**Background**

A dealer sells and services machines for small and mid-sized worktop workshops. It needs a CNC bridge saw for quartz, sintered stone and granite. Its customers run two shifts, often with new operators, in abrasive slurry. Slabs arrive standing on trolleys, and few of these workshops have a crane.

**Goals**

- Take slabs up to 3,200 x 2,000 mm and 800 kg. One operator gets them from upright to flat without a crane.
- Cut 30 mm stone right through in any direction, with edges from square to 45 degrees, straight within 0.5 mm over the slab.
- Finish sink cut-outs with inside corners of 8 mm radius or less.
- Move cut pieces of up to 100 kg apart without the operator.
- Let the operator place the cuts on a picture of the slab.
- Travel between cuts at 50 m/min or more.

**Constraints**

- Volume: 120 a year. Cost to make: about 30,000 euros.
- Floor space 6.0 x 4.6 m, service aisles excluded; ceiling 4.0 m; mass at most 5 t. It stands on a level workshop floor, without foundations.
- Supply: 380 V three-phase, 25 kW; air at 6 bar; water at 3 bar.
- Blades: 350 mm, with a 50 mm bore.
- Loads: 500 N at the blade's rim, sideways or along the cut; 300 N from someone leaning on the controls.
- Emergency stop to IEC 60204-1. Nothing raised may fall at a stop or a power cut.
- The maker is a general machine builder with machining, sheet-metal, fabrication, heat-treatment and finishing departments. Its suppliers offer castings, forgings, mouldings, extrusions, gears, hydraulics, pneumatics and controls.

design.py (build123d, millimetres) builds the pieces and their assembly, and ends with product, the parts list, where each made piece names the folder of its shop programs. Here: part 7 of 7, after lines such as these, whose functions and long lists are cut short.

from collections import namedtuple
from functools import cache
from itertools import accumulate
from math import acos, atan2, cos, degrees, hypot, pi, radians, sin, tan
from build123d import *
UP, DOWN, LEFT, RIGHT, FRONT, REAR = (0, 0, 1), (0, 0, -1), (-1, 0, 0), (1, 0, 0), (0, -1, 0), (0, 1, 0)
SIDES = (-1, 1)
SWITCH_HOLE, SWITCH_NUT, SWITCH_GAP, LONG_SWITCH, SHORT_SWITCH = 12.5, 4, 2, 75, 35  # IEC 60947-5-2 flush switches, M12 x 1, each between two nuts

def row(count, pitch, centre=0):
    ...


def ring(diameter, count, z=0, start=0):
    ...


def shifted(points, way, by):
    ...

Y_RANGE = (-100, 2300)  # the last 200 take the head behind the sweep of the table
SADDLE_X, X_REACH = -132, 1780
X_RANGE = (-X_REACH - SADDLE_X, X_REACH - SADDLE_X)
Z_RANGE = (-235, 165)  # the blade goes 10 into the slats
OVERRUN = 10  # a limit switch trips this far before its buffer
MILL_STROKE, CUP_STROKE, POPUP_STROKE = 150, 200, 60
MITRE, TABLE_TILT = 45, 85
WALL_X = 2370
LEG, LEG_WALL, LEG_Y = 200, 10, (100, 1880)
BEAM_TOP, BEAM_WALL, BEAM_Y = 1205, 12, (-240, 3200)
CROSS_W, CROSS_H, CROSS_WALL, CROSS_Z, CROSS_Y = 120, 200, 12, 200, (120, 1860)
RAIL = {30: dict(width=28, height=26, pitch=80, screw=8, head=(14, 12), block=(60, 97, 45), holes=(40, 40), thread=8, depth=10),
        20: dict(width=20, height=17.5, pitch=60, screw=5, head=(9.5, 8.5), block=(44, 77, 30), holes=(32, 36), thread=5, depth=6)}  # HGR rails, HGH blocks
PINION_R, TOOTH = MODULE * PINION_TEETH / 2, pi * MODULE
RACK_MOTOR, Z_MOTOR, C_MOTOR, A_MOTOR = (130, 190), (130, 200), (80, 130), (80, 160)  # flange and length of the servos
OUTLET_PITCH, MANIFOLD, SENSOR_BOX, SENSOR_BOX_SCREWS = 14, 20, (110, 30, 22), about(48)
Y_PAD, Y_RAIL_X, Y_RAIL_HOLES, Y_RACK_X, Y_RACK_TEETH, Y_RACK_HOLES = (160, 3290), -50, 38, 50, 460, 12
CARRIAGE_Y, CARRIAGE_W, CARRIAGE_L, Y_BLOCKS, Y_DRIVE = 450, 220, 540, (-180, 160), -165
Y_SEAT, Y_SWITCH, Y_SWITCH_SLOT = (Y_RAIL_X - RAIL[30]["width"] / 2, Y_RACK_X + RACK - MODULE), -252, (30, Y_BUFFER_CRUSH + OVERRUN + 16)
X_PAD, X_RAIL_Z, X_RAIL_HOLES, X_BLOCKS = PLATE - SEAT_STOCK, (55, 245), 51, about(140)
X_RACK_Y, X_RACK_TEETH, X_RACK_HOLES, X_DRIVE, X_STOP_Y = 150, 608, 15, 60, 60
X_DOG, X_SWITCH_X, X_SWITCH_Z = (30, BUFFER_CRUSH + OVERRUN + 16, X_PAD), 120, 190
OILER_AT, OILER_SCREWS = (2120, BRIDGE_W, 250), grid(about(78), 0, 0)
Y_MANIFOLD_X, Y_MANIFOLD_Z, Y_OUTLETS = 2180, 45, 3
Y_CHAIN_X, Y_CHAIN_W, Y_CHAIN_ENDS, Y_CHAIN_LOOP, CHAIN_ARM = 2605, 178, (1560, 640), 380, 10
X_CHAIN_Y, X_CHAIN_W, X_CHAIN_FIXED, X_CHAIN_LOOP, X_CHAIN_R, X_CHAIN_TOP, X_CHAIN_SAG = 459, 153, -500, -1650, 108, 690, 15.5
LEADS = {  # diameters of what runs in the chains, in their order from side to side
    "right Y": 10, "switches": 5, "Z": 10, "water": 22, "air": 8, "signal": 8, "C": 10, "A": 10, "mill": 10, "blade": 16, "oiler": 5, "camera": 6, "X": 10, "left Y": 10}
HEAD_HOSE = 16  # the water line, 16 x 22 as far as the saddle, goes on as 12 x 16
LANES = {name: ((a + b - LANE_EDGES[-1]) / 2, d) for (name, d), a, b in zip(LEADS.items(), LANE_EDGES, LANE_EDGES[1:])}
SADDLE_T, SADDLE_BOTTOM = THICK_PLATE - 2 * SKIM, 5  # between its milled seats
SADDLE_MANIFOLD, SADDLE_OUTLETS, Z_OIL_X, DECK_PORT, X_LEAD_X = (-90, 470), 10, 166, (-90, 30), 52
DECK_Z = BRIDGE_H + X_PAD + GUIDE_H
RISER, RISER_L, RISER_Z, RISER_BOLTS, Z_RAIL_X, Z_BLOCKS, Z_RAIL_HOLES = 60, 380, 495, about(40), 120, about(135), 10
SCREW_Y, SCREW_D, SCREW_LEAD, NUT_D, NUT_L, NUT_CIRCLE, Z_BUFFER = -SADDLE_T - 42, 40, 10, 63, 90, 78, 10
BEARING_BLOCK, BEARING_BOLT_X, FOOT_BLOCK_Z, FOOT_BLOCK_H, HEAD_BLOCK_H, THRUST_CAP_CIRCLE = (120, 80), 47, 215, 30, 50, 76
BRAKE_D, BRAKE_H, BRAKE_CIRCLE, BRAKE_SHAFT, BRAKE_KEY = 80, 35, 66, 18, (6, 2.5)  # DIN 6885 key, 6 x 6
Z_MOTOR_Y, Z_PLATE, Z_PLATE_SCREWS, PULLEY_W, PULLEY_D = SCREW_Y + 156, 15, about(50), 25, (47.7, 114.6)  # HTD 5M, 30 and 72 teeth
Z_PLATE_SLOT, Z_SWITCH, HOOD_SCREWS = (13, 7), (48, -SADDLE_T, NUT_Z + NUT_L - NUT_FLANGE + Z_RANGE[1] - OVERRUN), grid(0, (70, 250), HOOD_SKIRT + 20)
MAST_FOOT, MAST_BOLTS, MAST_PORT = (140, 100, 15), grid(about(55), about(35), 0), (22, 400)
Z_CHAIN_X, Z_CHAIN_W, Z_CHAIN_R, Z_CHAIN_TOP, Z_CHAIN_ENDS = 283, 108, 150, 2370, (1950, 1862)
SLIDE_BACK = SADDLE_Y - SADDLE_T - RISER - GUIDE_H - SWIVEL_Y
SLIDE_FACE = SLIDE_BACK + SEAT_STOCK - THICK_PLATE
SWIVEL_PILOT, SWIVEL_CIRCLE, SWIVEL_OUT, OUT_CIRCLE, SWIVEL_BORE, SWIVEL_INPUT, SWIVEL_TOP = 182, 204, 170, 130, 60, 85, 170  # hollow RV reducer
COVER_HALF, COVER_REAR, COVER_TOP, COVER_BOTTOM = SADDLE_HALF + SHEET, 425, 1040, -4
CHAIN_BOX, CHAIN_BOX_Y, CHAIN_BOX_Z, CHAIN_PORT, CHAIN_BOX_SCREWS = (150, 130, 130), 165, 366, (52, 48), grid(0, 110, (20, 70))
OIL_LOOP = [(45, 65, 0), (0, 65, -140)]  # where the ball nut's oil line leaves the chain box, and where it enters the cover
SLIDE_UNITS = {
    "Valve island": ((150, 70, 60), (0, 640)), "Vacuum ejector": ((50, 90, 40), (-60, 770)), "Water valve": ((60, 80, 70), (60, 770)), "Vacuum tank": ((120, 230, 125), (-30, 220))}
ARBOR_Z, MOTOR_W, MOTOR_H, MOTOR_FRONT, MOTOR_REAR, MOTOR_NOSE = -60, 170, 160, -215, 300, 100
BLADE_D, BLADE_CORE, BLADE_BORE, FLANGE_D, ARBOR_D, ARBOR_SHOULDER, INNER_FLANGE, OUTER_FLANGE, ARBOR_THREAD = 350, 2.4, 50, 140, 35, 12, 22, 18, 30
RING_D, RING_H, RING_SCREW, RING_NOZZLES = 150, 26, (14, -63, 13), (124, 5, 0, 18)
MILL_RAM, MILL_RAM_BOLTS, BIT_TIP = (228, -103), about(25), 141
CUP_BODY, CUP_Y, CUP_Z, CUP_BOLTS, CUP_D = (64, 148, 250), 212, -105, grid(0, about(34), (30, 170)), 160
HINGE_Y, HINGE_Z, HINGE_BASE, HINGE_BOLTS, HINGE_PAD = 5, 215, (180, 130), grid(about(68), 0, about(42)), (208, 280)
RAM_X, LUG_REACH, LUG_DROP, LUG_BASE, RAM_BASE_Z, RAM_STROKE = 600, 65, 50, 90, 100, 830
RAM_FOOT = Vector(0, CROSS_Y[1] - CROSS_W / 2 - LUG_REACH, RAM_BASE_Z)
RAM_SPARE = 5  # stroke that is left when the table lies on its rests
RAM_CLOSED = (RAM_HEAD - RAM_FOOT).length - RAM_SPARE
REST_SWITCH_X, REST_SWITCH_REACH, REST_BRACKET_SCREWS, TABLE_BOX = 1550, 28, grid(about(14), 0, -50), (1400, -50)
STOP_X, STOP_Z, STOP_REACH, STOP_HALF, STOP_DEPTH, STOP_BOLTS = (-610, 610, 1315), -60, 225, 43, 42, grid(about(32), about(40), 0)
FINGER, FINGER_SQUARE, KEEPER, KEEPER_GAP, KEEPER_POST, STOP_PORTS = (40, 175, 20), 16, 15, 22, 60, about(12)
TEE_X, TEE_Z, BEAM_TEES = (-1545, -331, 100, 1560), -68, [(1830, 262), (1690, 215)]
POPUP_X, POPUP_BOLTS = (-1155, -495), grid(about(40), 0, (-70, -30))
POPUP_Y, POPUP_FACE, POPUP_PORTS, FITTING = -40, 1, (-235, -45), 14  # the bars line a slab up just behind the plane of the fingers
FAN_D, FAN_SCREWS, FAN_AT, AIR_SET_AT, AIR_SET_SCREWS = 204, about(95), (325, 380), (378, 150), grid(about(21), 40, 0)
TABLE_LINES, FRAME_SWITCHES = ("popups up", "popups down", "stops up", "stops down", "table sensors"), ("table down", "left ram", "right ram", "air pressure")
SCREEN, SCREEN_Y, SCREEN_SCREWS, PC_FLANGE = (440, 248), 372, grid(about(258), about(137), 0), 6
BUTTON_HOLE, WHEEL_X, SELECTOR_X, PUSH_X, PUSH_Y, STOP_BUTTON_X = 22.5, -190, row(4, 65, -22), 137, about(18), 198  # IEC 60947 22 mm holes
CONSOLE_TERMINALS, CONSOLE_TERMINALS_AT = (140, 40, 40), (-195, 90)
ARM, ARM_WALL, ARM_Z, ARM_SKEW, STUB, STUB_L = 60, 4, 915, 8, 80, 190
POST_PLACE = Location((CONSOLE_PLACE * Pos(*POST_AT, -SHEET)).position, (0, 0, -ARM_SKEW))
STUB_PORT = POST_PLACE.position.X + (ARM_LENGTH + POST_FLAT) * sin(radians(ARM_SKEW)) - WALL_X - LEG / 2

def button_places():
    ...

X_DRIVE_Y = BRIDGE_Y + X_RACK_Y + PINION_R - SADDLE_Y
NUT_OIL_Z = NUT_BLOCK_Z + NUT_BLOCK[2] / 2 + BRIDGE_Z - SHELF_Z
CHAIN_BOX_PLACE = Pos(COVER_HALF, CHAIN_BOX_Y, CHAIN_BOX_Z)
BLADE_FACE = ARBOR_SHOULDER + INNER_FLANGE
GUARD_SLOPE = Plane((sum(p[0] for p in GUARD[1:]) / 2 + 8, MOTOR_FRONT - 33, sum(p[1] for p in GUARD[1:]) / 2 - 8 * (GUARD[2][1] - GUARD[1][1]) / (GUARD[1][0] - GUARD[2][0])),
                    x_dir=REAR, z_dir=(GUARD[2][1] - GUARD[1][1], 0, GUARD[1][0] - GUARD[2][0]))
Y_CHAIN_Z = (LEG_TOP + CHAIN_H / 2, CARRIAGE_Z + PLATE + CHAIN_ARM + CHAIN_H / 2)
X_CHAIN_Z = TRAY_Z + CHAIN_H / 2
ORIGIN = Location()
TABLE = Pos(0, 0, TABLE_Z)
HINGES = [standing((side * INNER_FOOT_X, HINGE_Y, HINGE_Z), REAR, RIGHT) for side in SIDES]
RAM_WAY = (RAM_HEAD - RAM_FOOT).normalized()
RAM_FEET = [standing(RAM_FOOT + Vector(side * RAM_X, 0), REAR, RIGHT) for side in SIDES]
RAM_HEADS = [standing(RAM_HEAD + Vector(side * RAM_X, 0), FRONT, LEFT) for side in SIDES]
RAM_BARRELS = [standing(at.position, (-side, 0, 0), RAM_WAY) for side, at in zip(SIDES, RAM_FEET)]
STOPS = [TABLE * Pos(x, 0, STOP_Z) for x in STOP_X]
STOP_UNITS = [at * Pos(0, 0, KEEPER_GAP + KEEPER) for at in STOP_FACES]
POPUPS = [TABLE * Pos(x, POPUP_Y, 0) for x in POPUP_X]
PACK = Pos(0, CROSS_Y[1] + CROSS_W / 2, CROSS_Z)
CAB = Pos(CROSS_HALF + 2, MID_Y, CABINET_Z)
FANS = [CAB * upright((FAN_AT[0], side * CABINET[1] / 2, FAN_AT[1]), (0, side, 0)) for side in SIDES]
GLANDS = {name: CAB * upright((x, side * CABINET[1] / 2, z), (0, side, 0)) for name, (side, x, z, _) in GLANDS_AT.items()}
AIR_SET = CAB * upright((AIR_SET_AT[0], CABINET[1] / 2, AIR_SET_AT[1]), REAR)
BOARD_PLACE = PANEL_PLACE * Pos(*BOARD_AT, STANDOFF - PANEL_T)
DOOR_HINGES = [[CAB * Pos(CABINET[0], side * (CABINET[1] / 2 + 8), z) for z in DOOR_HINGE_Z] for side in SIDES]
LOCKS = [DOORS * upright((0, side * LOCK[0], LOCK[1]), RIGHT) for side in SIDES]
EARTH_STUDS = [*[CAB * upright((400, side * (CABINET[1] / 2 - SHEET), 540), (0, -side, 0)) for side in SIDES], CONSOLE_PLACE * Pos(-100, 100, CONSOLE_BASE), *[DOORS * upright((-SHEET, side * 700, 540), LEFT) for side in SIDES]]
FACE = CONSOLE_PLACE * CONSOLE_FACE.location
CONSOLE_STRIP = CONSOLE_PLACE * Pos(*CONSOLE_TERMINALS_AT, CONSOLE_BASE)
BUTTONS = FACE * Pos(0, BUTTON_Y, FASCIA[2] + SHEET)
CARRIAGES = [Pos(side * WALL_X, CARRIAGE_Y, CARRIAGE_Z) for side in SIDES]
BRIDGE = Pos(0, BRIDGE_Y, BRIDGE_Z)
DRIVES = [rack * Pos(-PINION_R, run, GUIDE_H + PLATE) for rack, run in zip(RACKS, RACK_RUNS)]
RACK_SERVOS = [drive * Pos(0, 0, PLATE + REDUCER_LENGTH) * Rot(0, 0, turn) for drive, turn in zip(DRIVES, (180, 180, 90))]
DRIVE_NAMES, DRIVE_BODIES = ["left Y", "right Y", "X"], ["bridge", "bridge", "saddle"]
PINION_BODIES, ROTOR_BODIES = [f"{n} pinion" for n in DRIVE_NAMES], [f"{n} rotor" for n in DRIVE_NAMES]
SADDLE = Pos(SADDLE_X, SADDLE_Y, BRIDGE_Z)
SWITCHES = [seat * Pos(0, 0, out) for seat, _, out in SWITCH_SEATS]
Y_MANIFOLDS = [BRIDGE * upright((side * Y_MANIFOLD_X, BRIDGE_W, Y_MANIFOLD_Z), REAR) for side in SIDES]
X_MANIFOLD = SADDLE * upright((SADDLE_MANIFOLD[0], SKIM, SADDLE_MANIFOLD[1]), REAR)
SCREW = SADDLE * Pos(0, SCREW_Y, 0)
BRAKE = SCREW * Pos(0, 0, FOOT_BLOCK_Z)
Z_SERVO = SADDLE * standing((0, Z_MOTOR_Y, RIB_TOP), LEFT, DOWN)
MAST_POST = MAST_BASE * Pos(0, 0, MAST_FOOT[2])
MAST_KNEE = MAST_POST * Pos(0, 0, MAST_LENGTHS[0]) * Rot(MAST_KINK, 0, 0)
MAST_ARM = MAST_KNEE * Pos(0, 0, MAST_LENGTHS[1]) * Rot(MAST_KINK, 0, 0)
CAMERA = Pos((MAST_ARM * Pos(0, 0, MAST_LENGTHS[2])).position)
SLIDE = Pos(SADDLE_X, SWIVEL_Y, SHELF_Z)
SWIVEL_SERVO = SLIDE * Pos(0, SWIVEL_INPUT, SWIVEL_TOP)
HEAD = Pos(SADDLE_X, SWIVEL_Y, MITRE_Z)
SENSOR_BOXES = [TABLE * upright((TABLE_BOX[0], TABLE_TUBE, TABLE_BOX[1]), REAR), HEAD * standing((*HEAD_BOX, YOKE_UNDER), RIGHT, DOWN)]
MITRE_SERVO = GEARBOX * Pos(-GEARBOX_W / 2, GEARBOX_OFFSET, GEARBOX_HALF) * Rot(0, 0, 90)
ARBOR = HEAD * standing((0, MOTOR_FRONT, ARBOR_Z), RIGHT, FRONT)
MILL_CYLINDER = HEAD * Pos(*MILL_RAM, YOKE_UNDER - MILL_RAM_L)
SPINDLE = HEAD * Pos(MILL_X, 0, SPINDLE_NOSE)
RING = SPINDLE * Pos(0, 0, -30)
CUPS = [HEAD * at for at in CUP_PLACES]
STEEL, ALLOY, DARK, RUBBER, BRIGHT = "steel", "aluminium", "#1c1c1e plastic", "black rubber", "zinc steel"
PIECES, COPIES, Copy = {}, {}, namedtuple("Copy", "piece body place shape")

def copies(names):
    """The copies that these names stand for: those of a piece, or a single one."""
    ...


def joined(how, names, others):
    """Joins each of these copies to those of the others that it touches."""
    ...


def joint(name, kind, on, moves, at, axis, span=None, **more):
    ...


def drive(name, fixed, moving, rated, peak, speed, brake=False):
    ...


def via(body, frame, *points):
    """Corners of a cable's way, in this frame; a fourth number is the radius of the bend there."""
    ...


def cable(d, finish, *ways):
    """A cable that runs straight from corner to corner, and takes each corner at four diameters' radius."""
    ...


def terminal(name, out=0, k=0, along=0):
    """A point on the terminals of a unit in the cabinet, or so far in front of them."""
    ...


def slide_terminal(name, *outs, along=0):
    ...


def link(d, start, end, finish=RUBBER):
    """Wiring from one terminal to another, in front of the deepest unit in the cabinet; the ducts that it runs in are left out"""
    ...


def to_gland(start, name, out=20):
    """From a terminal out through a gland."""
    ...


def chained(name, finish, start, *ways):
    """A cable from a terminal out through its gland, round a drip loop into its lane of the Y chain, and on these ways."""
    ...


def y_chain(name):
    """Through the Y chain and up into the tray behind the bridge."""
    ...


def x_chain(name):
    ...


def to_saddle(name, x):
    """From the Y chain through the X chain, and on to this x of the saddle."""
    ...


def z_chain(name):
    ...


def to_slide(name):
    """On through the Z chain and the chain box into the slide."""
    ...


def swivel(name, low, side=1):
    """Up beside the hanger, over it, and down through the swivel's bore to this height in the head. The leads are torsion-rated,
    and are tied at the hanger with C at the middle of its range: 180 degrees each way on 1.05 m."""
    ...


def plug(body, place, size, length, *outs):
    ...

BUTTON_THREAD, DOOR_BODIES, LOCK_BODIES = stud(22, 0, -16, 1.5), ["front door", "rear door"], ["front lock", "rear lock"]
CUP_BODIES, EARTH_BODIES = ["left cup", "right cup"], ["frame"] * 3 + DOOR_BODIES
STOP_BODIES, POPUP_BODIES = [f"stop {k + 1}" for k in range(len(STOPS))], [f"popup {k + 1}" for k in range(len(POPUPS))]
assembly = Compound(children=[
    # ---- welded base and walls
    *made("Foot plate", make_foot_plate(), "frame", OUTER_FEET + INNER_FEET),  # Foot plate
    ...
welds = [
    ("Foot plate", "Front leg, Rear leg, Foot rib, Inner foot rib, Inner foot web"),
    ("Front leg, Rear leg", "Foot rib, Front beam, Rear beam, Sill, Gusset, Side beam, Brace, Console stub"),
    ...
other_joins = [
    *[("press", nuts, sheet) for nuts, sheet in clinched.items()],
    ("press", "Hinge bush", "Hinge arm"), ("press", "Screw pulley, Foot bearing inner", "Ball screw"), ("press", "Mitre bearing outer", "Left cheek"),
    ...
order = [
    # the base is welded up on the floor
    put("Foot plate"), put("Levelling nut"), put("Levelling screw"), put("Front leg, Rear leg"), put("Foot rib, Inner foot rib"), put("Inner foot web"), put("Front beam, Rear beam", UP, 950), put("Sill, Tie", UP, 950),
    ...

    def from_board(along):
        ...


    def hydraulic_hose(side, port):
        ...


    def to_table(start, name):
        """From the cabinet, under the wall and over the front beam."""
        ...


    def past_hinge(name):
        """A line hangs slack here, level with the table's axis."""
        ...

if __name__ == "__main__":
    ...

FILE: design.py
    def under_table(lane, *xs):
        """Along the table's front edge, below its air units."""
        return via("table", TABLE, *[(x, -78 - 7 * (lane % 3), -128 - 6 * (lane // 3)) for x in xs])

    def beam_tee(k, *outs):
        x, z = BEAM_TEES[k]
        return via("frame", ORIGIN, *[(x + out, CROSS_Y[0] - CROSS_W / 2 - 15, z) for out in outs])

    def table_tee(k, *outs):
        return via("table", TABLE, *[(TEE_X[k] + out, -15, TEE_Z) for out in outs])

    def popup_port(k, port, branch=False):
        """Into the tee on a port, or out of its branch."""
        z = POPUP_PORTS[port]
        return via("table", POPUPS[k], *([(42, -18, z), (42, -65, z)] if branch else [(105, 0, z), (50, 0, z)]))

    def stop_port(k, port, branch=False):
        y, z = STOP_PORTS[port], STOP_DEPTH / 2
        return via("table", STOP_UNITS[k], *([(-STOP_REACH - 10, y, z + 18), (-STOP_REACH - 10, y, z + 55)] if branch else [(-STOP_REACH - 65, y, z), (-STOP_REACH - 18, y, z)]))

    def socket(box, k, out):
        """Out of a socket of the table's or the head's sensor box."""
        return via(("table", "yoke")[box], SENSOR_BOXES[box], *[(row(6, OUTLET_PITCH)[k], 0, SENSOR_BOX[2] + 6 + z) for z in (0, out)])

    def table_lead(k, *ways):
        """From a socket of the table's box, under the front tube."""
        x = TABLE_BOX[0] - row(6, OUTLET_PITCH)[k]
        return socket(0, k, 35) + via("table", TABLE, (x, 163, -112), (x, -20, -112)) + [corner for way in ways for corner in way]

    def from_frame(name, along, *ways):
        """A switch's lead, from the controller out through its gland, down behind the wall and on these ways."""
        x = GLANDS[name].position.X
        return cable(5, RUBBER, to_gland(terminal("Motion controller", along=along), name, 100), via("frame", ORIGIN, (x, LEG_Y[1] + 240, 60)), *ways)

    def outlet(body, manifold, count, k):
        return via(body, manifold, *[(row(count, OUTLET_PITCH)[k], -MANIFOLD / 2 - out, MANIFOLD / 2) for out in (8, 40 + 3 * k)])

    def oil_line(*ways):
        return cable(4, WHITE_HOSE, *ways)

    def from_oiler(k):
        return via("bridge", BRIDGE, *[(OILER_AT[0] - 50 + 12 * k, 320, z) for z in (OILER_AT[2] - 25, 125)])

    def carriage_oil(side, k, y, x, end):
        """From a manifold, under the bridge and the carriage, to the end of a block or over the pinion."""
        start = outlet("bridge", Y_MANIFOLDS[side > 0], Y_OUTLETS, k)
        at = start[-1][1] - BRIDGE.position
        return oil_line(start[:1], via("bridge", BRIDGE, (at.X, at.Y, -50)), via("bridge", CARRIAGES[side > 0], (at.X - side * WALL_X, y, -10), (side * x, y, -10), (side * x, end, -10)))

    def saddle_oil(k, *corners):
        return oil_line(outlet("saddle", X_MANIFOLD, SADDLE_OUTLETS, k), via("saddle", SADDLE, *corners))

    def deck_port(k):
        """Down through the deck."""
        x, y, _ = ring(16, 7)[k]
        return [(DECK_PORT[0] + x, DECK_PORT[1] + y, z) for z in (DECK_Z + 38, DECK_Z - 22)]

    def phases(start, end):
        """Three cores of 25 mm2; each end is a unit, its copy, and the place along its terminals."""
        return [link(10, *[terminal(name, k=k, along=along + shift) for name, k, along in (start, end)]) for shift in row(3, 11)]

    def console_strip(along, *outs):
        return via("frame", CONSOLE_STRIP, *[(along, 13 - CONSOLE_TERMINALS[1] / 2, CONSOLE_TERMINALS[2] + out) for out in outs])

    def tank_port(x, *outs):
        (d, h, depth), (at, z) = SLIDE_UNITS["Vacuum tank"]
        return via("slide", SLIDE, *[(at + x, SLIDE_FACE - depth + d / 2 - 20, z + h / 2 + out) for out in outs])

    def lug(k, *outs):
        return via(EARTH_BODIES[k], EARTH_STUDS[k], *[(0, 5 + out, 3 + out / 8) for out in outs])

    BLUE_HOSE, WHITE_HOSE, ORANGE, SIGNAL, EARTH = "#1f6fd0 plastic", "#ecebe2 plastic", "#e06a12 plastic", "#8d9094 plastic", "#7fb51f plastic"
    REAR_FLOOR, AMPLIFIERS = BEAM_Y[1] + 100, [*[("Servo drive", n) for n in range(6)], ("Blade inverter", 0), ("Mill inverter", 0)]
    AIR_X, WATER_X = Y_CHAIN_X + LANES["air"][0], Y_CHAIN_X + LANES["water"][0]
    WATER_FLOOR, WATER_FEED = LEADS["water"] / 2, to_saddle("water", 0)
    BLOCK_END = RAIL[30]["block"][1] / 2
    cables = [
        # mains, earth, and the wiring of the cabinet
        cable(30, RUBBER, to_gland(terminal("Main breaker"), "mains"), via("frame", GLANDS["mains"], (0, 0, 200), (0, -415, 500), (0, -415, 900))),
        link(8, terminal("Main breaker", along=25), terminal("Terminal block"), EARTH),
        *[cable(8, EARTH, via("frame", ORIGIN, *[terminal("Terminal block", out, along=along) for out in (0, 230)]), via("frame", CAB, (330, side * 600, 670)), lug(k, 60, 0)) for k, side, along in ((0, -1, -15), (1, 1, 15))],
        *[cable(4, EARTH, lug(k, 0, 40), via("frame", CAB, (350, side * 690, 650)), lug(k + 3, 60, 0)) for k, side in enumerate(SIDES)],
        *phases(("Main breaker", 0, -33), ("Contactor", 0, -17)), *phases(("Contactor", 0, 17), ("Contactor", 1, 17)), *phases(("Contactor", 1, -17), ("Branch breakers", 0, -88)),
        link(7, terminal("Branch breakers", along=45), terminal("Pump starter")), link(9, terminal("Blade inverter", along=70), terminal("Braking resistor")),
        link(16, terminal("Branch breakers", along=-55), terminal("Blade inverter", along=-60)), link(10, terminal("Branch breakers", along=-25), terminal("Mill inverter", along=-40)),
        *[link(9, terminal("Branch breakers", along=25), terminal("Servo drive", k=k, along=-25)) for k in range(6)],
        link(6, terminal("Main breaker", along=12), terminal("Branch breakers", along=65)), link(6, terminal("Branch breakers", along=90), terminal("Power supply")),
        *[link(5, terminal("Motion controller", along=10 * k - 95), terminal(unit, k=n, along=12), SIGNAL) for k, (unit, n) in enumerate([*AMPLIFIERS, ("Table valves", 0), ("Pump starter", 0)])],
        *[link(4, terminal("Safety relay", along=-10), terminal(unit, k=n, along=30), SIGNAL) for unit, n in AMPLIFIERS],
        *[link(5, terminal("Safety relay", along=5 * k + 5), terminal("Contactor", k=k), SIGNAL) for k in range(2)], link(5, terminal("Safety relay", along=-15), terminal("Motion controller", along=100), SIGNAL),
        link(5, terminal("Power supply", along=-30), terminal("Motion controller", along=90)), link(5, terminal("Power supply", along=30), terminal("Safety relay")),
        link(5, terminal("Safety relay", along=15), from_board(45)), link(6, terminal("Motion controller", along=60), from_board(-45)), link(6, terminal("Motion controller", along=52), from_board(5), SIGNAL),
        # the brake pairs part from their motor cables behind the glands
        *[cable(4, RUBBER, via("frame", BOARD_PLACE, (along, -30, 12), (along, -30, 250)), via("frame", GLANDS[name], (0, 0, -130), (0, 0, -16))) for name, along in (("Z", -23), ("A", -16))],
        *[link(5, terminal("Terminal block", along=along), terminal(unit, along=at), SIGNAL) for unit, along, at in (("Safety relay", -60, -5), ("Power supply", -75, 38), ("Motion controller", -90, 15))],
        cable(4, RUBBER, via("frame", ORIGIN, terminal("Power supply", along=15), terminal("Power supply", 150, along=15)), via("frame", FANS[1], (FAN_D / 2 - 2, 0, -140), (FAN_D / 2 - 2, 0, -60))),
        # console: both channels of the emergency stop go from its terminal strip to the safety relay, on cores of their own
        cable(14, RUBBER, to_gland(terminal("Terminal block", along=-45), "console"), via("frame", ORIGIN, (WALL_X + LEG / 2 + STUB_PORT, LEG_Y[0] - STUB / 2, ARM_Z)),
              via("frame", POST_PLACE, (0, -8, ARM_Z - POST_PLACE.position.Z - 3, 42), (0, -8, 150)), console_strip(55, 100, 0)),
        cable(8, RUBBER, console_strip(38, 0, 60), via("frame", FACE, (-60, SCREEN_Y - SCREEN[1] / 2 - 60, -35), (-60, SCREEN_Y - SCREEN[1] / 2, -35))),
        cable(4, EARTH, console_strip(25, 0, 30), lug(2, 35, 0)),
        *[cable(6 if x == STOP_BUTTON_X else 4, RUBBER, console_strip(10 * k - 60, 0, 40), via("frame", BUTTONS, (x, y, -50), (x, y, -16))) for k, (x, y, _) in enumerate(button_places())],
        # pump, rams, and the switches on the frame
        from_frame("table down", -40, via("frame", ORIGIN, (REST_SWITCH_X, LEG_Y[1] + 240, 60)), via("frame", SWITCHES[4], (0, 0, -263), (0, 0, -SHORT_SWITCH))),
        *[from_frame(name, along, via("frame", ORIGIN, (side * 450, LEG_Y[1] + 240, 60), (side * 450, RAM_FOOT.Y, 60)), via("ram barrels", ram, *[(out, 0, RAM_CLOSED - 175) for out in (130, 70)]))
          for name, along, side, ram in zip(FRAME_SWITCHES[1:3], (-30, -20), SIDES, RAM_BARRELS)],
        cable(5, RUBBER, to_gland(terminal("Motion controller", along=-10), "air pressure", 110), via("frame", AIR_SET, (-15, 12, 110), (-15, 12, 55))),
        cable(14, RUBBER, to_gland(terminal("Pump starter", along=-10), "pump"), via("frame", ORIGIN, (GLANDS["pump"].position.X, LEG_Y[1] + 160, 900), (WALL_X + 150, LEG_Y[1] + 200, 200)), via("frame", PACK, (600, 118, 0), (385, 118, 0))),
        *[hydraulic_hose(side, port) for side in SIDES for port in (80, RAM_CLOSED - 125)],
        cable(8, BLUE_HOSE, via("frame", AIR_SET, (-12, -446, 1200), (-12, -446, 250), (-12, 0, 180), (-12, 0, 55))),
        cable(8, BLUE_HOSE, to_gland(terminal("Table valves", along=40), "air"), via("frame", GLANDS["air"], (0, 0, 75), (0, 45, 135)), via("frame", AIR_SET, (12, 12, 135), (12, 12, 55))),
        # table: each of the four air lines runs from the tee on one unit's port to the same port of the next; the last connector is plugged
        cable(8, WHITE_HOSE, to_table(terminal("Table valves", along=-40), "popups up"), beam_tee(0, 80, 22)),
        cable(8, WHITE_HOSE, beam_tee(0, -22, -65), via("frame", ORIGIN, (BEAM_TEES[0][0] - 65, -15, HINGE_Z + 25)), via("table", ORIGIN, (TEE_X[3] + 80, -15, HINGE_Z + 10)), table_tee(3, 80, 22)),  # it dips to the table's axis
        cable(8, WHITE_HOSE, table_tee(3, -22, -80), via("table", TABLE, (1400, -30, -125), (900, -50, -135), (380, -30, -125)), table_tee(2, 200, 22)),
        cable(8, WHITE_HOSE, table_tee(2, -22), table_tee(1, 22)),
        cable(8, WHITE_HOSE, table_tee(1, -22, -59), popup_port(1, 0)),
        cable(8, WHITE_HOSE, popup_port(1, 0, True), via("table", TABLE, (-760, -90, -285)), popup_port(0, 0)),
        cable(8, WHITE_HOSE, to_table(terminal("Table valves", along=-25), "popups down"), beam_tee(1, 150, 22)),
        cable(8, WHITE_HOSE, beam_tee(1, -22, -70), under_table(0, 1520, -370), popup_port(1, 1)),
        cable(8, WHITE_HOSE, popup_port(1, 1, True), under_table(2, -480, -1030), popup_port(0, 1)),
        cable(8, WHITE_HOSE, popup_port(0, 1, True), via("table", TABLE, (-1130, -100, -175), (-1260, -80, -150)), table_tee(0, 65, 22)),
        *[cable(6, WHITE_HOSE, to_table(terminal("Table valves", along=15 * port - 10), name), past_hinge(name), under_table(1 + port, 1590, STOP_X[2] - STOP_REACH - 40), stop_port(2, port))
          for port, name in enumerate(TABLE_LINES[2:4])],
        *[cable(6, WHITE_HOSE, stop_port(k + 1, port, True), under_table(1 + port, STOP_X[k + 1] - STOP_REACH - 90, STOP_X[k] - STOP_REACH - 40), stop_port(k, port)) for k in range(2) for port in range(2)],
        cable(7, RUBBER, to_table(terminal("Motion controller", along=0), "table sensors"), past_hinge("table sensors"), table_lead(0)[::-1]),
        *[cable(4, SIGNAL, table_lead(3 - k, under_table(3 + k, 1300, x - 80), via("table", unit, (-150, -55, 20), (-150, -30, 20)))) for k, (x, unit) in enumerate(zip(STOP_X, STOP_UNITS))],
        *[cable(4, SIGNAL, table_lead(5 - k, under_table(6 + k, 1300, x + 110), via("table", unit, (65, -15, -175), (28, -15, -175)))) for k, (x, unit) in enumerate(zip(POPUP_X, POPUPS))],
        # bridge and saddle
        chained("right Y", ORANGE, terminal("Servo drive"), y_chain("right Y")[:-1], via("bridge", BRIDGE, (2590, 380, 15), (2590, 460, 15), (2505, 460, 20), (2505, -40, 20)), plug("bridge", RACK_SERVOS[1], *RACK_MOTOR, 60, 0)),
        chained("left Y", ORANGE, terminal("Servo drive", k=1), y_chain("left Y"), via("bridge", BRIDGE, (2200, 500, 105), (1500, 340, 100), (-2505, 340, 100), (-2505, 340, 20), (-2505, -40, 20)), plug("bridge", RACK_SERVOS[0], *RACK_MOTOR, 60, 0)),
        chained("X", ORANGE, terminal("Servo drive", k=2), to_saddle("X", -70), via("saddle", SADDLE, (-70, 400, 470), (-70, X_DRIVE_Y, 470)), plug("saddle", RACK_SERVOS[2], *RACK_MOTOR, 51, 0)),
        chained("Z", ORANGE, terminal("Servo drive", k=3), to_saddle("Z", 160), via("saddle", SADDLE, (160, 400, 470), (160, Z_MOTOR_Y, 470)), plug("saddle", Z_SERVO, *Z_MOTOR, 81, 0)),
        chained("camera", "#2a8a4a plastic", terminal("Motion controller", along=30), to_saddle("camera", -60), via("saddle", MAST_POST, (90, 0, MAST_PORT[1]), (0, 0, MAST_PORT[1])), via("saddle", MAST_KNEE, (0, 0, 0)), via("saddle", MAST_ARM, (0, 0, 0)),
                via("saddle", CAMERA, (0, 40, -22), (0, -16, 6, 18), (0, -16, 50))),
        *[cable(4, RUBBER, via("bridge", SWITCHES[k], (0, 0, -LONG_SWITCH), (0, 0, -LONG_SWITCH - 40)), via("bridge", CARRIAGES[k], (side * 100, Y_SWITCH + 25, 72), (side * 125, Y_DRIVE, 72)), plug("bridge", RACK_SERVOS[k], *RACK_MOTOR, 30, 0)) for k, side in enumerate(SIDES)],
        chained("switches", RUBBER, terminal("Motion controller", along=45), to_saddle("switches", -70), via("saddle", SADDLE, (-70, 470, 350), (-70, 100, 350), (X_LEAD_X - 12, 9, 330), (X_LEAD_X - 12, 9, X_SWITCH_Z + 40), (X_LEAD_X + 2, 12, X_SWITCH_Z), (X_LEAD_X + 2, -65, X_SWITCH_Z)),
                via("saddle", SWITCHES[2], (0, 0, -LONG_SWITCH - 33), (0, 0, -LONG_SWITCH))),
        cable(4, RUBBER, via("saddle", SWITCHES[3], (0, 0, -SHORT_SWITCH), (0, 0, -60)), via("saddle", SADDLE, (Z_SWITCH[0], 34, 500), *deck_port(6), (-70, 100, 350), (-70, 200, 350))),
        cable(4, RUBBER, plug("saddle", Z_SERVO, *Z_MOTOR, 0, 40), via("saddle", SADDLE, (119, 50, 450), *deck_port(5), (X_LEAD_X - 18, 9, 310), (X_LEAD_X - 18, 9, X_SWITCH_Z + 40), (X_LEAD_X - 3, 12, X_SWITCH_Z + 2)),
              via("saddle", BRAKE, (X_LEAD_X - 3, 20, X_SWITCH_Z + 2 - FOOT_BLOCK_Z), (BRAKE_D / 2, 0, X_SWITCH_Z + 2 - FOOT_BLOCK_Z))),
        chained("oiler", RUBBER, terminal("Motion controller", along=75), y_chain("oiler"), via("bridge", BRIDGE, (2150, 400, 130), (OILER_AT[0], 320, 170), (OILER_AT[0], 320, OILER_AT[2] - 25))),
        # oil: the oiler feeds three manifolds, and these every X, Y and Z block, the three pinions and the ball nut
        *[oil_line(from_oiler(k), via("bridge", BRIDGE, (side * 2275, 320, 110), (side * 2275, 320, Y_MANIFOLD_Z)), via("bridge", Y_MANIFOLDS[k], (0, 0, 70), (0, 0, MANIFOLD))) for k, side in enumerate(SIDES)],
        *[carriage_oil(side, k, *way) for side in SIDES for k, way in enumerate([(90, Y_RAIL_X - 23, Y_BLOCKS[1] - BLOCK_END), (-90, Y_RAIL_X - 23, Y_BLOCKS[0] + BLOCK_END), (0, Y_RACK_X - 2, Y_DRIVE + 15)])],
        oil_line(from_oiler(2), via("bridge", BRIDGE, (1900, X_CHAIN_Y + LANES["oiler"][0], X_CHAIN_Z)), x_chain("oiler"), via("saddle", BRIDGE, (SADDLE_X - 80, X_CHAIN_Y + LANES["oiler"][0], X_CHAIN_TOP)),
                 via("saddle", SADDLE, (-80, 480, 490), (-80, 200, 490)), via("saddle", X_MANIFOLD, (0, 0, 70), (0, 0, MANIFOLD))),
        *[saddle_oil(1 + n, *deck_port(n), (side * (55 + 8 * j), 9, 315), (side * (55 + 8 * j), 9, z), (side * (X_BLOCKS[1] - BLOCK_END), 9, z)) for n, (side, (j, z)) in enumerate((s, at) for s in SIDES for at in enumerate(X_RAIL_Z))],
        saddle_oil(5, *deck_port(4), (-40, 120, 350), (X_DRIVE - 20, X_DRIVE_Y - PINION_R + 2, 350)),
        *[saddle_oil(k, (side * Z_OIL_X, 45, 430), (side * Z_OIL_X, 45, RISER_Z + z / 60), (side * Z_OIL_X, -SADDLE_T - RISER - 10, RISER_Z + z / 60), (side * Z_OIL_X, -SADDLE_T - RISER - 10, RISER_Z + z / 3),
                     (side * (Z_RAIL_X + 23), -SADDLE_T - RISER - 10, RISER_Z + z / 2), (side * (Z_RAIL_X + 23), -SADDLE_T - RISER - 10, RISER_Z + z - BLOCK_END * z / abs(z)))
          for k, (side, z) in zip((6, 7, 8, 9), ((s, z) for s in SIDES[::-1] for z in Z_BLOCKS))],

        oil_line(outlet("saddle", X_MANIFOLD, SADDLE_OUTLETS, 0), via("saddle", SADDLE, (170, 70, 420), (170, 380, 420), (Z_CHAIN_X + LANES["oiler"][0], 380, 440)), z_chain("oiler"),
                 via("slide", SLIDE * CHAIN_BOX_PLACE, *shifted(OIL_LOOP[:1], UP, 30), (*OIL_LOOP[0][:2], OIL_LOOP[1][2], 40), *shifted(OIL_LOOP[1:], LEFT, 30)),
                 via("slide", SLIDE, (COVER_HALF - 30, 250, CHAIN_BOX_Z + CHAIN_PORT[1]), (100, 250, CHAIN_BOX_Z + CHAIN_PORT[1]), (0, 270, NUT_OIL_Z), (0, SLIDE_BACK, NUT_OIL_Z))),
        # slide
        chained("C", ORANGE, terminal("Servo drive", k=4), to_slide("C"), via("slide", SLIDE, (-100, SWIVEL_INPUT, 400)), plug("slide", SWIVEL_SERVO, *C_MOTOR, 46, 0)),
        chained("signal", SIGNAL, from_board(0), to_slide("signal"), slide_terminal("Valve island", 60, 0, along=40)),
        *[cable(4, RUBBER, slide_terminal("Valve island", 0, 40, along=along), slide_terminal(name, 40, 0)) for name, along in (("Vacuum ejector", -60), ("Water valve", 60))],
        cable(LANES["air"][1], BLUE_HOSE, via("frame", AIR_SET, (12, -8, 55), (12, -8, 260)), via("frame", ORIGIN, (AIR_X, 2100, Y_CHAIN_Z[0])), to_slide("air"), slide_terminal("Valve island", 60, 0, along=20)),
        *[cable(6, BLUE_HOSE, slide_terminal("Valve island", 0, 70, along=along), slide_terminal("Vacuum ejector", 90, 0, along=along + 45)) for along in (-62, -52)],  # suction and blow-off
        cable(8, BLUE_HOSE, slide_terminal("Vacuum ejector", 0, 110, along=10), tank_port(0, 150, 0)),
        # the two water hoses meet on a reducing hose tail behind the saddle, which is left out
        cable(LEADS["water"], BLUE_HOSE, via("frame", ORIGIN, (WATER_X, REAR_FLOOR, WATER_FLOOR), (WATER_X, 2200, WATER_FLOOR), (WATER_X, 2200, Y_CHAIN_Z[0])), WATER_FEED),
        cable(HEAD_HOSE, BLUE_HOSE, WATER_FEED[-1:], to_slide("water")[len(WATER_FEED) - 1:], slide_terminal("Water valve", 110, 0, along=14)),
        # head
        chained("A", ORANGE, terminal("Servo drive", k=5), to_slide("A"), swivel("A", 255), via("yoke", HEAD, (-80, 6, 190), (-183, 6, 190))),
        chained("blade", RUBBER, terminal("Blade inverter"), to_slide("blade"), swivel("blade", 230), via("cradle", HEAD, (0, 90, 50), (0, MOTOR_REAR - 142, 50))),
        chained("mill", RUBBER, terminal("Mill inverter"), to_slide("mill"), swivel("mill", 200), via("yoke", HEAD, (160, -7, 200, 30), (160, -7, 300, 30), (250, -7, 300, 30)), via("mill slide", SPINDLE, (-90, 0, 321, 30), (-14, 0, 321))),
        # the blade's water drops onto the cradle just behind the mitre axis, so that it keeps its length through the tilt
        cable(HEAD_HOSE, WHITE_HOSE, slide_terminal("Water valve", 0, 120, along=-14), swivel("water", 300), via("cradle", HEAD, (45, 50, 65, 48), (35, -170, 65, 48), (35, -170, 275, 48)),
              via("cradle", HEAD * GUARD_SLOPE.location, (80, 0, 15, 48), (10, 0, 15))),
        # the mill's water cools the spindle first, and leaves by the ring
        cable(8, WHITE_HOSE, slide_terminal("Water valve", 0, 90, along=-4), swivel("coolant", 205), via("yoke", HEAD, (160, 12, 205, 24), (160, 12, 300, 24), (250, 30, 300, 24)),
              via("mill slide", SPINDLE, (-90, 30, 348, 24), (-25, 30, 348, 24), (-25, 30, 310))),
        cable(8, WHITE_HOSE, via("mill slide", SPINDLE, (0, 35, 310), (0, 35, 348, 24), (0, 110, 348, 24)), via("mill slide", RING, (0, 110, RING_H / 2, 24), (0, RING_D / 2, RING_H / 2))),
        # the reed switches of the mill and cup cylinders go to the head's sensor box, and from there to the island's inputs
        cable(6, SIGNAL, slide_terminal("Valve island", 0, 100, along=5), swivel("sensors", 235, -1), socket(1, 4, 74)[::-1]),
        cable(4, SIGNAL, socket(1, 5, 50), via("yoke", HEAD, (100, -20, 200), (162, -20, 200), (162, -30, 315), (MILL_RAM[0] + 12, -35, 315), (MILL_RAM[0] + 12, MILL_RAM[1] + 33, 315))),
        *[cable(4, SIGNAL, socket(1, k, 25), via("yoke", HEAD, (side * 115, -70, 290), (side * 115, 170, 290)), via("yoke", at, (side * 15, 30, 335), (side * 15, 30, CUP_BODY[2]))) for k, side, at in zip((0, 3), SIDES, CUPS)],
        # the two tubes to each of these cylinders are drawn as one
        *[cable(6, BLUE_HOSE, slide_terminal("Valve island", 0, 100, along=-20), swivel("air", 270, -1), via("yoke", HEAD, (0, 170, 270)), via("yoke", at, (0, 18, 335), (0, 18, CUP_BODY[2]))) for at in CUPS],
        *[cable(6, BLUE_HOSE, tank_port(22 * side, 0, 100), via("slide", SLIDE, (-100, 140, 560)), swivel("signal", 280, -1), via("yoke", HEAD, (0, 160, 280)), via("yoke", at, (side * 55, -18, 335), (side * 55, 118, 335)),
                via(body, at, (side * 55, 145, 125), (side * 55, 0, 75), (side * 55, 0, -26))) for side, at, body in zip(SIDES, CUPS, CUP_BODIES)],
        cable(6, BLUE_HOSE, slide_terminal("Valve island", 0, 100, along=-40), swivel("C", 210, -1), via("yoke", HEAD, (160, -14, 210, 18), (160, -45, 240, 18), (MILL_RAM[0], -45, 300), (MILL_RAM[0], MILL_RAM[1] + 33, 300)))]

    # Parked, just inside the limit switches, the head is clear of the table and of a 60 slab on it, wherever it stands on the bridge.
    PARKED = {"mill lift": MILL_STROKE, "Z": Z_RANGE[1] - OVERRUN - 5, "Y": Y_RANGE[1] - OVERRUN - 5, "X": X_RANGE[0] + OVERRUN + 5, "C": 90}
    product = {
        "name": "CNC bridge saw",
        "yearly": 120,
        "pieces": PIECES,
        "bodies": {body: [key for key, copy in COPIES.items() if copy.body == body] for body in dict.fromkeys(copy.body for copy in COPIES.values())},
        "joins": [pair for how, a, b in [("weld", *weld) for weld in welds] + other_joins for pair in joined(how, a, b)],
        "joints": [
            joint("Y", "slide", "frame", "bridge", BRIDGE, REAR, Y_RANGE),
            joint("X", "slide", "bridge", "saddle", SADDLE, RIGHT, X_RANGE),
            joint("Z", "slide", "saddle", "slide", SLIDE, UP, Z_RANGE, after={"mill lift": MILL_STROKE}),
            joint("C", "hinge", "slide", "yoke", HEAD, UP, (-90, 270)),
            joint("A", "hinge", "yoke", "cradle", HEAD, RIGHT, (0, MITRE)),
            joint("blade", "hinge", "cradle", "blade", ARBOR, REAR),
            joint("mill lift", "slide", "yoke", "mill slide", MILL_CYLINDER, UP, (0, MILL_STROKE)),
            joint("mill", "hinge", "mill slide", "mill tool", SPINDLE, DOWN),
            *[joint(body, "slide", "yoke", body, at, DOWN, (0, CUP_STROKE)) for body, at in zip(CUP_BODIES, CUPS)],
            *[joint(body, "hinge", on, body, at, UP) for bodies in (PINION_BODIES, ROTOR_BODIES) for body, on, at in zip(bodies, DRIVE_BODIES, DRIVES)],
            joint("Z screw", "hinge", "saddle", "Z screw", SCREW, UP),
            joint("Z rotor", "hinge", "saddle", "Z rotor", Z_SERVO, UP),
            joint("C rotor", "hinge", "slide", "C rotor", SWIVEL_SERVO, UP),
            joint("A rotor", "hinge", "yoke", "A rotor", MITRE_SERVO, UP),
            joint("table", "hinge", "frame", "table", HINGES[0], RIGHT, (0, TABLE_TILT), after=PARKED),
            joint("ram swing", "hinge", "frame", "ram barrels", RAM_FEET[0], RIGHT),
            joint("ram stroke", "slide", "ram barrels", "ram rods", RAM_FEET[0], RAM_WAY, (-RAM_SPARE, RAM_STROKE - RAM_SPARE)),
            *[joint(body, "hinge", "table", body, at, REAR, (0, 90)) for body, at in zip(STOP_BODIES, STOPS)],
            *[joint(body, "slide", "table", body, at, UP, (0, POPUP_STROKE)) for body, at in zip(POPUP_BODIES, POPUPS)],
            *[joint(body, "hinge", "frame", body, at[0], (0, 0, side), (0, swing), holds_by="hand") for body, at, side, swing in zip(DOOR_BODIES, DOOR_HINGES, SIDES, (175, 195))],
            *[joint(lock, "hinge", door, lock, at, RIGHT, holds_by=[f"Lock cam-{k}", f"Lock case-{k}"]) for k, door, lock, at in zip((1, 2), DOOR_BODIES, LOCK_BODIES, LOCKS)]],
        "stops": [
            {"joint": "Y", "at": Y_RANGE[0], "between": ["Bellows plate-1", "Y buffer-1"]}, {"joint": "Y", "at": Y_RANGE[1], "between": ["Bellows plate-2", "Y buffer-3"]},
            {"joint": "X", "at": X_RANGE[0], "between": ["Saddle rib-1", "X buffer-1"]}, {"joint": "X", "at": X_RANGE[1], "between": ["Saddle rib-2", "X buffer-2"]},
            {"joint": "Z", "at": Z_RANGE[0], "between": ["Ball nut-1", "Z buffer-1"]}, {"joint": "Z", "at": Z_RANGE[1], "between": ["Ball nut-1", "Z buffer-2"]},
            *[{"joint": "mill lift", "at": at, "between": ["Mill rod-1", "Mill cylinder-1"]} for at in (0, MILL_STROKE)],
            *[{"joint": body, "at": at, "between": [f"Cup carrier-{k}", f"Cup cylinder-{k}"]} for k, body in enumerate(CUP_BODIES, 1) for at in (0, CUP_STROKE)],
            {"joint": "table", "at": 0, "between": ["Table spacer-4", "Table rest-1"]}],
        "loops": [{"between": ["ram rods", "table"], "at": tuple(RAM_HEADS[0].position), "axis": RIGHT}],
        "couples": [
            *[{"follows": body, "drive": axis, "ratio": sign * degrees(1 / PINION_R), "between": [f"Pinion-{k}", rack]}
              for k, body, axis, sign, rack in zip((1, 2, 3), PINION_BODIES, "YYX", (1, -1, -1), copies("Y rack, X rack"))],
            *[{"follows": rotor, "drive": pinion, "ratio": 10, "between": [f"Reducer input-{k}", f"Reducer output-{k}"], "unit": True} for k, rotor, pinion in zip((1, 2, 3), ROTOR_BODIES, PINION_BODIES)],
            {"follows": "Z screw", "drive": "Z", "ratio": -360 / SCREW_LEAD, "between": ["Ball screw-1", "Ball nut-1"], "unit": True},
            {"follows": "Z rotor", "drive": "Z screw", "between": ["Motor pulley-1", "Screw pulley-1"], "belt": "Belt-1"},
            {"follows": "C rotor", "drive": "C", "ratio": -150, "between": ["Swivel input-1", "Swivel output-1"], "unit": True},
            {"follows": "A rotor", "drive": "A", "ratio": 120, "between": ["Gearbox input-1", "Gearbox output-1"], "unit": True}],
        "slings": [*[[key, "frame", "bridge"] for key in copies("Front Y bellows, Rear Y bellows, Y chain")],
                   *[[key, "bridge", "saddle"] for key in copies("Left X bellows, Right X bellows, X chain")], ["Z chain-1", "saddle", "slide"]],
        # On the cylinders, "brake" is a check valve that locks the air or oil in
        "drives": [
            drive("Y", "Rack servo-1", "Rack servo rotor-1", 2900, 8700, 940),  # the sum of two servos, one on each wall
            drive("X", "Rack servo-3", "Rack servo rotor-3", 1450, 4350, 940),
            drive("Z", "Z servo-1", "Z servo rotor-1", 7600, 22000, 160, brake=True),  # the brake is on the ball screw itself
            drive("C", "Swivel servo-1", "Swivel servo rotor-1", 280, 840, 120),
            drive("A", "Mitre servo-1", "Mitre servo rotor-1", 230, 460, 45, brake=True),
            drive("blade", "Blade motor-1", "Arbor-1", 48, 72, 25800),  # the inverter holds the 350 blade to 80 m/s
            drive("mill", "Mill spindle-1", "Mill shaft-1", 2.2, 3.3, 144000),
            drive("mill lift", "Mill cylinder-1", "Mill rod-1", 1050, 1050, 200, brake=True),
            *[drive(body, f"Cup cylinder-{k}", f"Cup carrier-{k}", 990, 990, 200, brake=True) for k, body in enumerate(CUP_BODIES, 1)],
            drive("table", "Ram barrel-1", "Ram rod-1", 20000, 23500, 2, brake=True),  # the sum of both rams
            *[drive(body, f"Stop body-{k}", f"Stop shaft-{k}", 11, 11, 90) for k, body in enumerate(STOP_BODIES, 1)],
            *[drive(body, f"Popup body-{k}", f"Popup rod-{k}", 560, 560, 100) for k, body in enumerate(POPUP_BODIES, 1)]],
        "tools": [{"on": "Blade-1", "at": tuple((ARBOR * Pos(0, -BLADE_D / 2, BLADE_FACE)).position), "payload_kg": 0},
                  {"on": "Finger bit-1", "at": tuple((SPINDLE * Pos(0, 0, -BIT_TIP)).position), "payload_kg": 0},
                  *[{"on": f"Cup-{k}", "at": tuple((at * Pos(0, 0, -58)).position), "payload_kg": 50} for k, at in enumerate(CUPS, 1)]],
        "carries": [{"on": copies("Slat"), "newtons": 8000}],
        "tolerances": {"together": [["Left cheek", "Yoke top"]]},
        # Supply: 380 V, three phases and earth, 80 A, in 4 x 25 mm2 to the main breaker, whose lockable handle is on the rear door. Cores of 25 mm2
        # lead through two contactors in series to the branch breakers of the blade inverter (40 A, 6 mm2), the mill inverter (20 A, 2.5 mm2), six servo
        # drives (25 A, 4 mm2: Y right, Y left, X, Z, C, A) and the pump's starter (10 A). The earth is 16 mm2 to the bar, and on to the cabinet's studs.
        # Each servo has one hybrid cable, 4 x 1.5 mm2 with pairs for encoder, brake and switch; the blade has 4 x 6 mm2, the mill 4 x 2.5 mm2,
        # and the pump 4 x 1.5 mm2 with the cores of its valves. The earth core of each bonds its motor's link; doors and console have studs too.
        # 24 V, 10 A from the power supply, behind its own 4 A breaker: controller, safety relay, panel PC, fan, oiler, sensors, table valves and the valve
        # board, whose MOSFETs switch the screw's brake and the A brake (0.75 and 0.5 A), blade water, mill water, mill lift, cups, suction and blow-off.
        # Inputs of the controller: the Y, Y and X switches (home, and both limits), Z home, table down, the rams' switches (table up), air pressure,
        # oil level, buttons and hand wheel; by the table's sensor box, both ends of each finger and line-up bar; by the slide's 18-core signal cable,
        # vacuum, water pressure and both ends of the mill and cup cylinders. The camera is on its PoE port.
        # Interlocks: the pump runs only while its button is held, with the head parked, the fingers up and the air on. Y moves only with the table down,
        # a cut starts only with fingers and bars down, and Z goes to sawing depth only with mill and cups up.
        # The emergency stop is wired in two channels to the safety relay, and is a category 1 stop (IEC 60204-1). The instant contacts drop the pump and
        # put every drive on its stop ramp: bridge and saddle stand within 0.22 s and 105 mm, the blade within 1 s, its 5 kJ going into the braking resistor.
        # After 2 s the delayed contacts drop both contactors, whose mirror contacts the relay watches, every STO input and the valve board's supply,
        # so that the brakes close. If the mains fail, the servo drives short their motors (dynamic brake), and the inverter ramps the blade down
        # on its own energy. The Z drive closes the screw's brake if its motor loses the slide's weight, as it would with a broken belt.
        # The suction valve latches: the cups hold through a stop or a power cut, and let go only when blow-off resets it and vents them.
        # Heat: drives and inverters lose about 1 kW, which warms the fan's 400 m3/h by 8 K.
        # Air, 6 bar, comes through the air set to the table valves and the slide's valve island; water, 3 to 4 bar, comes from the shop's line to the water valve.
        "cables": cables,
        "order": [step for steps in order for step in steps],
        "show": [
            {"move": {"Z": -125, "Y": 400, "mill": 1440}, "seconds": 0.5},
            {"move": {"X": -500, "mill": 2880}, "seconds": 0.5, "steady": True},
            {"move": {"mill lift": MILL_STROKE, "Z": 0, "X": -1100, "Y": 600, "blade": 720}, "seconds": 0.6},
            {"move": {"Z": -224, "blade": 1440}, "seconds": 0.4},
            {"move": {"X": 1300, "blade": 4320}, "seconds": 1.1, "steady": True},
            {"move": {"Z": 0, "C": 90, "A": MITRE, "blade": 5040}, "seconds": 0.7},
            {"move": {"Y": 1700, "blade": 6480}, "seconds": 0.7},
            {"move": {"A": 0, "X": 0, **dict.fromkeys(CUP_BODIES, CUP_STROKE)}, "seconds": 0.7},
            {"move": {**PARKED, **dict.fromkeys(CUP_BODIES, 0), **dict.fromkeys(STOP_BODIES, 90)}, "seconds": 0.8},
            {"move": {"table": TABLE_TILT}, "seconds": 1.2}],
        "spec": {"grams": 4300000, "volts": 380, "watts": 25000,
                 "loads": [*[{"on": "Blade-1", "newtons": 500, "way": way} for way in (RIGHT, REAR)], {"on": "Console shell-1", "newtons": 300, "way": REAR}]}}
